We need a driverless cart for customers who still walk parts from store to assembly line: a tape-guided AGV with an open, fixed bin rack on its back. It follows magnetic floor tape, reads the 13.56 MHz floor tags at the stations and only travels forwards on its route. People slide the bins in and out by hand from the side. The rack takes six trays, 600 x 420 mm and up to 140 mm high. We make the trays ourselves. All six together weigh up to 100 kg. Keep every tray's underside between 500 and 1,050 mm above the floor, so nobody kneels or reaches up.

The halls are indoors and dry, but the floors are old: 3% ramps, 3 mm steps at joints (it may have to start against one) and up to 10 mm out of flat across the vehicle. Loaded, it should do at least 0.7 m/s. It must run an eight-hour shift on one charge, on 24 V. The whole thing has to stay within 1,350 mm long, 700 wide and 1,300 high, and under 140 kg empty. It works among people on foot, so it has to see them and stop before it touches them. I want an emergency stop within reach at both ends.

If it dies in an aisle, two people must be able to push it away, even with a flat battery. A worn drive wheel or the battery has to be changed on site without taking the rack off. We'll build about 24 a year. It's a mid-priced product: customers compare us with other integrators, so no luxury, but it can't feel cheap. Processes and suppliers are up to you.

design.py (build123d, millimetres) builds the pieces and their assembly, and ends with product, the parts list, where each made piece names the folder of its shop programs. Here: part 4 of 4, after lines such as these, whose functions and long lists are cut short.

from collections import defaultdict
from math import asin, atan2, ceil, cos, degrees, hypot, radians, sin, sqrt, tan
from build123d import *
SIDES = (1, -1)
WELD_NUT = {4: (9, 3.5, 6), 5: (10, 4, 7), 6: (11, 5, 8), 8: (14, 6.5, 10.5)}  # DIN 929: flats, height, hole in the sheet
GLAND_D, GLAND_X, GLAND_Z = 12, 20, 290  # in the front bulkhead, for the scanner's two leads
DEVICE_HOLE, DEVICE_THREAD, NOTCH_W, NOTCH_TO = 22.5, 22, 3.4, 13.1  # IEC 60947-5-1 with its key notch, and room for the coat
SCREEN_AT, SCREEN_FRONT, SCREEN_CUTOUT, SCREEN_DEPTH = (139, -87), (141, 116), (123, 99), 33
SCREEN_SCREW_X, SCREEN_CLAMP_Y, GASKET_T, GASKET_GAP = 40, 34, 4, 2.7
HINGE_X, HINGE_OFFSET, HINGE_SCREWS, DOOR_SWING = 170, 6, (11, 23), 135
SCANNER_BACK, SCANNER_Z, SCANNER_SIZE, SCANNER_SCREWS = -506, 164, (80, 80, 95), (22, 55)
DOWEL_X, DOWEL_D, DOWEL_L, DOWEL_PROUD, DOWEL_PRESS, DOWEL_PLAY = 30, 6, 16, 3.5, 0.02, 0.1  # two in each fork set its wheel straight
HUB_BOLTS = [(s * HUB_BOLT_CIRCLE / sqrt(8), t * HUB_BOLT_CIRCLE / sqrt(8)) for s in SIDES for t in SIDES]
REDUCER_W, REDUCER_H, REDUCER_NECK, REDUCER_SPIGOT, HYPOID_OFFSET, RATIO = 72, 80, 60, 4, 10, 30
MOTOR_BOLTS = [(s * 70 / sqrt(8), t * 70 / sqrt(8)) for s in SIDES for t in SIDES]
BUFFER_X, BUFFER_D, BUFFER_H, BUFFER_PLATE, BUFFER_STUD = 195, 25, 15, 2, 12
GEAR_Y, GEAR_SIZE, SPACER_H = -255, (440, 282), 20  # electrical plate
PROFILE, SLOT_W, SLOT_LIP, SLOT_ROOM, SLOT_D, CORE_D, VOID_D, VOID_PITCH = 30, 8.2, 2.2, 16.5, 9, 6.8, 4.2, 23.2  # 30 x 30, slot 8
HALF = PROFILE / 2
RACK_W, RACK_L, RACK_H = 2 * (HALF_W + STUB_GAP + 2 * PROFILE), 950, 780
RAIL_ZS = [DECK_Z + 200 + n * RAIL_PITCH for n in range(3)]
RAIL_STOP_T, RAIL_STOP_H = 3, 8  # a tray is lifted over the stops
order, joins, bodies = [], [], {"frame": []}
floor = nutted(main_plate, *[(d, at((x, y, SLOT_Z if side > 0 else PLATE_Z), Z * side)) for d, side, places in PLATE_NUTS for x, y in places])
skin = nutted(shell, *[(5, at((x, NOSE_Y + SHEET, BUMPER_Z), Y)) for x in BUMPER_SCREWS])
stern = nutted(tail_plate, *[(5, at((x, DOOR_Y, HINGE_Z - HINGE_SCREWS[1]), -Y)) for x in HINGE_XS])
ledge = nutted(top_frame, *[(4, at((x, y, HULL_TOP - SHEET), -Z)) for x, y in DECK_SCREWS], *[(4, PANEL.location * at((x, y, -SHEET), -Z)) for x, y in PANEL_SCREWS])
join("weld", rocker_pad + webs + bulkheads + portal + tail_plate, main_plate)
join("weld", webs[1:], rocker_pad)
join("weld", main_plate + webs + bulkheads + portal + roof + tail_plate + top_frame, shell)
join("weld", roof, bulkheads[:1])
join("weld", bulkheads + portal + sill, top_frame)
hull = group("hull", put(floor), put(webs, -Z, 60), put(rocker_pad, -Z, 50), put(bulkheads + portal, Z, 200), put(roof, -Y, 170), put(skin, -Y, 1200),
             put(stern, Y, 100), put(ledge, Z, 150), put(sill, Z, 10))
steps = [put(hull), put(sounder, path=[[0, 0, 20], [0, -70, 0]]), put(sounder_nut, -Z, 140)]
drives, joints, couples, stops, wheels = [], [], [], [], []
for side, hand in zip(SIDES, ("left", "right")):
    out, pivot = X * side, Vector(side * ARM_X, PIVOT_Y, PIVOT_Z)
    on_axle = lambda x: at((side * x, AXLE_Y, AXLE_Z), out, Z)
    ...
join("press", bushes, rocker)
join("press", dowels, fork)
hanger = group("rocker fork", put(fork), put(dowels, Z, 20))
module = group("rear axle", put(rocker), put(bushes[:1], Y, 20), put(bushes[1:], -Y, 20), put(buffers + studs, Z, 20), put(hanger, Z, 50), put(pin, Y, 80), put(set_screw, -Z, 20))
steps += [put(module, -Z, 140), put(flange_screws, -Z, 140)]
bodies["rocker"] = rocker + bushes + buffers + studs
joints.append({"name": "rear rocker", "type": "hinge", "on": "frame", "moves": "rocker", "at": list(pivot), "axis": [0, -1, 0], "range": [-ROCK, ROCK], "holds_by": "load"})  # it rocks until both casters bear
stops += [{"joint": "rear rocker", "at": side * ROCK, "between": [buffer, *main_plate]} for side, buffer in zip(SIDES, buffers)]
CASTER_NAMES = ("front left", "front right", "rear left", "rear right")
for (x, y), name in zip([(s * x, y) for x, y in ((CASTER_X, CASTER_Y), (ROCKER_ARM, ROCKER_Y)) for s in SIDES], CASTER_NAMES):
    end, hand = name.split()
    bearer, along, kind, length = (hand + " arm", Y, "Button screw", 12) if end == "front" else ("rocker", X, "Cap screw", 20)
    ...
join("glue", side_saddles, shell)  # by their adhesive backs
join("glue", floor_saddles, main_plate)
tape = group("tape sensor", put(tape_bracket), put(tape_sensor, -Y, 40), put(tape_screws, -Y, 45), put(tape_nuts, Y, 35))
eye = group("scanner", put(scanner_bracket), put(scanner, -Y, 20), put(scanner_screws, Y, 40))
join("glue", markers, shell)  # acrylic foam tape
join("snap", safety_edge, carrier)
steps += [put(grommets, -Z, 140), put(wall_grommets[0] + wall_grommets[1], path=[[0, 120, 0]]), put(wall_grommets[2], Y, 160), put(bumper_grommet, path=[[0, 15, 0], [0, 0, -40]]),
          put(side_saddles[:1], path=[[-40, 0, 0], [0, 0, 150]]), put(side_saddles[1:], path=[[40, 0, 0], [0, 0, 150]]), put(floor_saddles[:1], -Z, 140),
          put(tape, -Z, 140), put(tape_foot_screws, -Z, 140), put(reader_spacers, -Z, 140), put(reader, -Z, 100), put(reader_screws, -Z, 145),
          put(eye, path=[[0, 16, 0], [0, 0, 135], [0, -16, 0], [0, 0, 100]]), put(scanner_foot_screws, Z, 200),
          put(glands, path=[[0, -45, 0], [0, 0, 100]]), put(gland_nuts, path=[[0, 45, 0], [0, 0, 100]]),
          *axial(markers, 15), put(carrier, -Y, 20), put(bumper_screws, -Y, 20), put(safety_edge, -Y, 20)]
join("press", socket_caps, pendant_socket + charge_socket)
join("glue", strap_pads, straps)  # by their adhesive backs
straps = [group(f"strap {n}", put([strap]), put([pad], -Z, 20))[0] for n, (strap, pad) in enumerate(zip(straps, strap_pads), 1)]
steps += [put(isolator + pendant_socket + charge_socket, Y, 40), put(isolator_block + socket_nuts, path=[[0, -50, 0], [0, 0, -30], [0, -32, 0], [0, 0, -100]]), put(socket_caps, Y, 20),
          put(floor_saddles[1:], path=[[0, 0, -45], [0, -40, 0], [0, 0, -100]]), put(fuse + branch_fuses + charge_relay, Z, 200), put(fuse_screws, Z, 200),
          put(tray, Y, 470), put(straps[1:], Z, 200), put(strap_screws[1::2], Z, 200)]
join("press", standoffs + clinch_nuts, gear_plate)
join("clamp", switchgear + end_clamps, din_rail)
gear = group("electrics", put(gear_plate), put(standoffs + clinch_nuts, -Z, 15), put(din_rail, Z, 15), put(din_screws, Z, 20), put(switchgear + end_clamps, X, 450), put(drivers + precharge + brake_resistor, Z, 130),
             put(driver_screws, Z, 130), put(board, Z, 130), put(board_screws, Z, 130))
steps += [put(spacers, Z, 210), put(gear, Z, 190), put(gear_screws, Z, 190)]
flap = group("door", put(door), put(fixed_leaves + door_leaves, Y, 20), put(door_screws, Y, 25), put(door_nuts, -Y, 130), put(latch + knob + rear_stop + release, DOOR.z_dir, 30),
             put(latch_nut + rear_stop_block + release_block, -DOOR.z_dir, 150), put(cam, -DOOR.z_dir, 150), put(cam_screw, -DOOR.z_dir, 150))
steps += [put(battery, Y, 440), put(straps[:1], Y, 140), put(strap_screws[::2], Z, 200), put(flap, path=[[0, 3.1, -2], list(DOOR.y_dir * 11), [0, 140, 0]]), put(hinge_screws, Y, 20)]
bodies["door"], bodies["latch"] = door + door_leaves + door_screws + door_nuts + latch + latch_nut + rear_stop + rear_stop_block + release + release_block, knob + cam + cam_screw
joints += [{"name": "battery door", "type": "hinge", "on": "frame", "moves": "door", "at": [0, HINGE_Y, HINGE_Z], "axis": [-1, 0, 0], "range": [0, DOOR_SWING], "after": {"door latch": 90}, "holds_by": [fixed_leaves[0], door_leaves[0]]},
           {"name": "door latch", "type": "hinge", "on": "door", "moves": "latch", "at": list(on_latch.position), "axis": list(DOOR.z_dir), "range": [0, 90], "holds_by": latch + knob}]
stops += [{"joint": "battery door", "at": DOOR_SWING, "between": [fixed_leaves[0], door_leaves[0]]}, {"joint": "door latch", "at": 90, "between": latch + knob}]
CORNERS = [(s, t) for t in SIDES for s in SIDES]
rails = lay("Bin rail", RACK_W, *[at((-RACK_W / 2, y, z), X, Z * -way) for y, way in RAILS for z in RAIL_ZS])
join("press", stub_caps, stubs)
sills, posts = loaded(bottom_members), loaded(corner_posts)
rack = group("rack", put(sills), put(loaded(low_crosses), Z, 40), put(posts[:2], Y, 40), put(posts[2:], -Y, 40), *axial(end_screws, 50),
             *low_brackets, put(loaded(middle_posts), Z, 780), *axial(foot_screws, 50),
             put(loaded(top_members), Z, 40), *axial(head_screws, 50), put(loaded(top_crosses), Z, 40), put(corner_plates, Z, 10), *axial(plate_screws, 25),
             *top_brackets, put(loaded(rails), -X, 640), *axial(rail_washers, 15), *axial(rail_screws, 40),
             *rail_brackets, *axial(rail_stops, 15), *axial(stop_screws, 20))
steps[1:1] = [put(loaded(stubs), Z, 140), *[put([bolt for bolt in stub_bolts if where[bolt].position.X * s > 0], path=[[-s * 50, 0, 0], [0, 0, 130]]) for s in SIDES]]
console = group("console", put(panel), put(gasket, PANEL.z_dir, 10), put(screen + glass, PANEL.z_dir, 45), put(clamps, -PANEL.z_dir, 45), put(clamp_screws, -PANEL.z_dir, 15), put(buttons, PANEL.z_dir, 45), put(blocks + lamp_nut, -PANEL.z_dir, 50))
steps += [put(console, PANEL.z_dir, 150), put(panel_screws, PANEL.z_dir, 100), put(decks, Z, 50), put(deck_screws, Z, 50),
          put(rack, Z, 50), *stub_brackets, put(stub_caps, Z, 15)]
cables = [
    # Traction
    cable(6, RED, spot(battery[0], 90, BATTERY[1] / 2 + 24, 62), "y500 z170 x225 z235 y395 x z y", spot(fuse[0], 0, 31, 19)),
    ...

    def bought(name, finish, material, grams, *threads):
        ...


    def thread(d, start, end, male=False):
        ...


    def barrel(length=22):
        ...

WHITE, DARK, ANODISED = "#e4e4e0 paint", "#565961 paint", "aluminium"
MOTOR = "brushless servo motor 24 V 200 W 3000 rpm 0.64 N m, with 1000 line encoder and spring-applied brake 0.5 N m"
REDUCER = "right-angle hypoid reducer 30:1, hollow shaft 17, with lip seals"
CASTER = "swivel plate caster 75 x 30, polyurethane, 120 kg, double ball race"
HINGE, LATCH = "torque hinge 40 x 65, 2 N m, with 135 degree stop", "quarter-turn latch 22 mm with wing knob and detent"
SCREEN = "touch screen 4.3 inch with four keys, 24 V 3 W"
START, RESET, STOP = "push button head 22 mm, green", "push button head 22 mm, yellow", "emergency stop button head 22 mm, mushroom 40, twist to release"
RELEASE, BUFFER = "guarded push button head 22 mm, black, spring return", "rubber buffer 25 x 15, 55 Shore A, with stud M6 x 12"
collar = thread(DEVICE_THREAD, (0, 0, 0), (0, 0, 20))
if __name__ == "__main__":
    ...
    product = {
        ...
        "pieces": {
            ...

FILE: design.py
            "Dowel": {"bought": f"ISO2338 {DOWEL_D}x{DOWEL_L}"},
            **{f"Locknut M{d}": {"bought": f"ISO10511 M{d}"} for d in (4, 5, 10)},
            **{f"Weld nut M{d}": bought(f"hexagon weld nut DIN 929 M{d}", WHITE, "steel", d - 2.5, thread(d, (0, 0, height), (0, 0, -0.6))) for d, (_, height, _) in WELD_NUT.items()},
            "Clinch nut M4": {"bought": "CLINCH M4"},
            "Washer M6": {"bought": "ISO7089 M6"},
            "Board standoff": {"bought": "STANDOFF M3x10"},
            "Bearing inner ring": {"bought": "BEARING 6204"},
            "Bearing outer ring": {"bought": "BEARING 6204"},
            "Axle washer": bought("hardened washer 8.4 x 30 x 4", "zinc steel", "steel", 20),
            "Droop washer": bought("large washer ISO 7093, 10.5 x 30 x 2.5", "zinc steel", "steel", 12),
            "Reducer key": bought("parallel key DIN 6885 A 5 x 5 x 40", "steel", "steel", 8),
            "Wheel key": bought("parallel key DIN 6885 A 6 x 6 x 22", "steel", "steel", 6),
            "Tyre": bought("press-on tyre 150 x 50 x 120, polyurethane 93 Shore A on a steel band", "#26262a plastic", "polyurethane", 620),
            "Bump stop": bought("hollow rubber buffer 24 x 13.5 x 20", "black rubber", "rubber NR", 7),
            "Rocker buffer": bought(BUFFER, "black rubber", "rubber NR", 7),
            "Rocker buffer stud": bought(BUFFER, "zinc steel", "steel", 10, thread(6, (0, 0, 0), (0, 0, -BUFFER_STUD), male=True)),
            "Reducer case": bought(REDUCER, "#8f969c paint", "aluminium", 1350,
                                   *[thread(6, (s * REDUCER_W / 2, y, z), (s * (REDUCER_W / 2 - 17), y, z)) for s in SIDES for y, z in HUB_BOLTS],
                                   *[thread(4, (x, REDUCER_NECK, HYPOID_OFFSET + z), (x, REDUCER_NECK - 11, HYPOID_OFFSET + z)) for x, z in MOTOR_BOLTS]),
            "Reducer output": bought(REDUCER, "steel", "steel", 420),
            "Reducer input": bought(REDUCER, "steel", "steel", 80),
            "Motor stator": bought(MOTOR, "black paint", "aluminium", 850),
            "Motor rotor": bought(MOTOR, "steel", "steel", 380),
            "Motor brake": bought(MOTOR, "zinc steel", "steel", 330),
            "Motor encoder": bought(MOTOR, "black plastic", "PA6", 50),
            "Caster plate": bought(CASTER, "zinc steel", "steel", 240),
            "Caster fork": bought(CASTER, "zinc steel", "steel", 260),
            "Caster wheel": bought(CASTER, "#7a2622 plastic", "polyurethane", 200),
            "Grommet": bought("membrane grommet 40 x 34, groove 4", "black rubber", "rubber EPDM", 6),
            "Wall grommet": bought("membrane grommet 40 x 34, groove 3", "black rubber", "rubber EPDM", 6),
            "Bumper grommet": bought("push-in grommet 12 x 6, groove 3", "black rubber", "rubber EPDM", 1),
            "Cable saddle": bought("self-adhesive cable saddle 36 x 40", "white plastic", "PA6", 4),
            "Cable gland": {"bought": "GLAND M12"},
            "Gland nut": bought("gland nut M12 x 1.5", "black plastic", "PA6", 1, thread(GLAND_D, (0, 0, 0), (0, 0, 5))),
            "Tape sensor": bought("magnetic guide sensor 160 mm, CAN, 24 V 1 W", "black plastic", "ABS", 250),
            "Tag reader": bought("RFID tag reader 13.56 MHz, 24 V 2 W", "#d8b21c plastic", "PBT", 280),
            "Laser scanner": bought("safety laser scanner, IEC 61496 type 3, PL d, 180 degrees, 3 m, two OSSD outputs, warning output and field selection, 24 V 6 W", "#17171a plastic", "PC", 800,
                                    *[thread(4, (s * SCANNER_SCREWS[0], 0, SCANNER_SCREWS[1]), (s * SCANNER_SCREWS[0], -10, SCANNER_SCREWS[1])) for s in SIDES]),
            "Sounder": bought("panel sounder 22 mm, 24 V 0.5 W", "#2c2c34 plastic", "ABS", 30, barrel(18)),
            "Front marker lamp": bought("marker lamp 148 mm, amber LEDs, 24 V 1.5 W, self-adhesive", "#d2611c plastic", "silicone", 12),
            "Rear marker lamp": bought("marker lamp 88 mm, amber LEDs, 24 V 1 W, self-adhesive", "#d2611c plastic", "silicone", 8),
            "Safety edge": bought("safety edge 30 x 30, cut to 456, with contact strip and 8.2 k end resistor", "#2b2d36 rubber", "rubber EPDM", 330),
            "Ring nut M22": bought("panel nut M22 x 1", "black plastic", "PA6", 3, thread(DEVICE_THREAD, (0, 0, 0), (0, 0, 5))),
            "Isolator handle": bought("isolator handle 22 mm", "#c0281e plastic", "PA6", 30, barrel()),
            "Isolator switch": bought("battery isolator switch 48 V 63 A", "black plastic", "PA6", 120, collar),
            "Charge socket": bought("keyed charge socket 22 mm, 30 A, two poles, and pilot and interlock contacts that break first", "black plastic", "PA6", 35, barrel(30)),
            "Pendant socket": bought("keyed pendant socket 22 mm, 12 poles, 24 V 3 A", "zinc steel", "zinc", 45, barrel(30)),
            "Socket cap": bought("dust cap 26 mm on a tether, supplied with the socket", "black rubber", "rubber EPDM", 4),
            "Charge relay": bought("covered DC relay 40 A, coil 24 V 2 W with suppressor, and a mirror contact", "#3b3f45 plastic", "PA6", 140),
            "Branch fuses": bought("covered fuse holder, two separate ways, with blade fuses 32 V, 25 A and 2 A", "black plastic", "PA6", 70),
            "Brake release guard": bought(RELEASE, "chrome", "zinc", 30, barrel()),
            "Brake release button": bought(RELEASE, "black plastic", "PC", 3),
            "Brake release switch": bought("contact block 24 V 3 A, two make and one break, with collar M22 x 1", "#33363b plastic", "PA6", 40, collar),
            "Main fuse": bought("covered fuse holder with MIDI fuse 32 V 40 A", "black plastic", "PA6", 70),
            "Battery": bought("LiFePO4 battery 24 V 40 Ah in a steel case, with BMS protection, thermistor, CAN and plug", "#27415f paint", "steel", 10000),
            "Strap pad": bought("self-adhesive foam pad 56 x 14 x 4", "black rubber", "foam", 1),
            "Plate spacer": bought("hexagon spacer M6 x 20, male and female", "zinc steel", "steel", 12, thread(6, (0, 0, 0), (0, 0, -10), male=True), thread(6, (0, 0, SPACER_H), (0, 0, SPACER_H - 13))),
            "DIN rail": bought("DIN rail 35 x 7.5, cut to 436", "zinc steel", "steel", 150),
            "PLC": bought("PLC 24 V 12 W, 14 inputs, 10 outputs, CAN and Ethernet, with rail clip", "#4a5560 plastic", "PC-ABS", 480),
            "Safety relay": bought("configurable safety relay with two-axis speed and direction monitor, 24 V 6 W, inputs for stop buttons, 8.2 k edge, OSSDs, mode, enabling switch and interlocks, "
                                   "timed outputs and field selection, manual or automatic restart, with rail clip", "#e3bd1a plastic", "PC-ABS", 430),
            "Converter": bought("DC converter 18-36 V to 24 V 120 W, common minus, with rail clip", "#a9adb2 paint", "aluminium", 510),
            "Logic breaker": bought("circuit breaker 48 V 6 A, with rail clip", "white plastic", "PA6", 120),
            "Contactor": bought("DC contactor 40 A, coil 24 V 3 W with suppressor and mirror contact, with rail clip", "#3b3f45 plastic", "PA6", 450),
            "Battery guard": bought("low-voltage disconnect 24 V 10 A, off at 24 V and on at 26 V, with rail clip", "#3b3f45 plastic", "PA6", 60),
            "Return terminal": bought("distribution terminal block 80 A, with rail clip", "#2d5fb0 plastic", "PA6", 90),
            "Rail end clamp": bought("screw end clamp for DIN rail 35, with rail clip", "#8f969c plastic", "PA6", 9),
            "Motor driver": bought("brushless servo driver 24 V, 15 A, 30 A peak, CAN, with safe torque off, encoder and Hall outputs, logic supply input and brake chopper", "#1f2226 paint", "aluminium", 350),
            "Precharge resistor": bought("wirewound resistor 22 ohm in an aluminium housing, size 50", "#b8923a paint", "aluminium", 35),
            "Braking resistor": bought("wirewound resistor 3.3 ohm in an aluminium housing, size 50", "#b8923a paint", "aluminium", 35),
            "Hinge fixed leaf": bought(HINGE, "black paint", "zinc", 60),
            "Hinge door leaf": bought(HINGE, "black paint", "zinc", 50),
            "Latch body": bought(LATCH, "chrome", "zinc", 30, barrel(12)),
            "Latch knob": bought(LATCH, "black paint", "zinc", 35, thread(5, (0, 0, -15.1), (0, 0, -4.1))),
            "Latch cam": bought("cranked cam 35 mm, square 8", "zinc steel", "steel", 16),
            "Touch screen": bought(SCREEN, "#c9ced6 plastic", "PC-ABS", 300, *[thread(4, (s * SCREEN_SCREW_X, t * SCREEN_CLAMP_Y, -SCREEN_DEPTH), (s * SCREEN_SCREW_X, t * SCREEN_CLAMP_Y, 9 - SCREEN_DEPTH)) for s, t in CORNERS]),
            "Screen gasket": bought("foam gasket 137 x 112 x 4, supplied with the screen", "black rubber", "foam", 2),
            "Screen glass": bought(SCREEN, "#a6bbce plastic", "PET", 30),
            "Start button bezel": bought(START, "chrome", "zinc", 25, barrel()),
            "Start button cap": bought(START, "#7fbfa4 plastic", "PC", 3),
            "Reset button bezel": bought(RESET, "chrome", "zinc", 25, barrel()),
            "Reset button cap": bought(RESET, "#ecd596 plastic", "PC", 3),
            "Pilot lamp": bought("pilot lamp 22 mm, blue LED, 24 V 0.5 W", "#2350d8 plastic", "PC", 15, barrel(38)),
            "Emergency stop collar": bought(STOP, "black plastic", "PA6", 25, barrel()),
            "Emergency stop button": bought(STOP, "#a81f2e plastic", "PA6", 20),
            "Contact block": bought("two-pole contact block 24 V 3 A with collar M22 x 1", "#33363b plastic", "PA6", 30, collar),
            "Stop contact block": bought("contact block 24 V 3 A, three positive-opening break contacts, with collar M22 x 1", "#33363b plastic", "PA6", 40, collar),
            "Corner bracket": bought("die-cast corner bracket 30 x 30, slot 8", "#9c9da0 paint", "aluminium", 21),
            "End cap": bought("end cap 30 x 30", "#1f2027 plastic", "PA6", 4),
            **{f"T-nut M{d}": bought(f"roll-in T-nut with sprung ball, slot 8, M{d}", "zinc steel", "steel", 10, thread(d, (0, 0, -0.5), (0, 0, -7))) for d in (6, 8)}},
        "bodies": bodies,
        "joins": joins,
        "joints": joints,
        "stops": stops,
        "couples": couples,
        "drives": drives,
        "rolls": {"along": [0, -1, 0], "wheels": wheels},  # it also steers, by the difference of the two drive wheels' speeds
        "tools": [{"on": rails[4], "at": [0, PROFILE, RAIL_ZS[1] + HALF], "payload_kg": 100}],
        "carries": [{"on": rails, "newtons": 1000}],
        "cables": cables,
        "order": order + steps,
        "show": [{"move": {"roll": 900}, "seconds": 2.4},
                 {"move": {"door latch": 90}, "seconds": 0.3},
                 {"move": {"battery door": DOOR_SWING}, "seconds": 0.7},
                 {"move": {"battery door": 0}, "seconds": 0.7},
                 {"move": {"door latch": 0}, "light": True, "seconds": 0.3},
                 {"move": {"roll": 800, **{name + " swivel": 180 for name in CASTER_NAMES}}, "seconds": 0.7},
                 {"move": {"roll": 550}, "seconds": 1.3}],
        "spec": {"size": [RACK_W + 2 * (RAIL_STOP_T + 0.55 * 8), None, None], "grams": 115000, "volts": 24, "watts": 95, "run_hours": 8},
    }
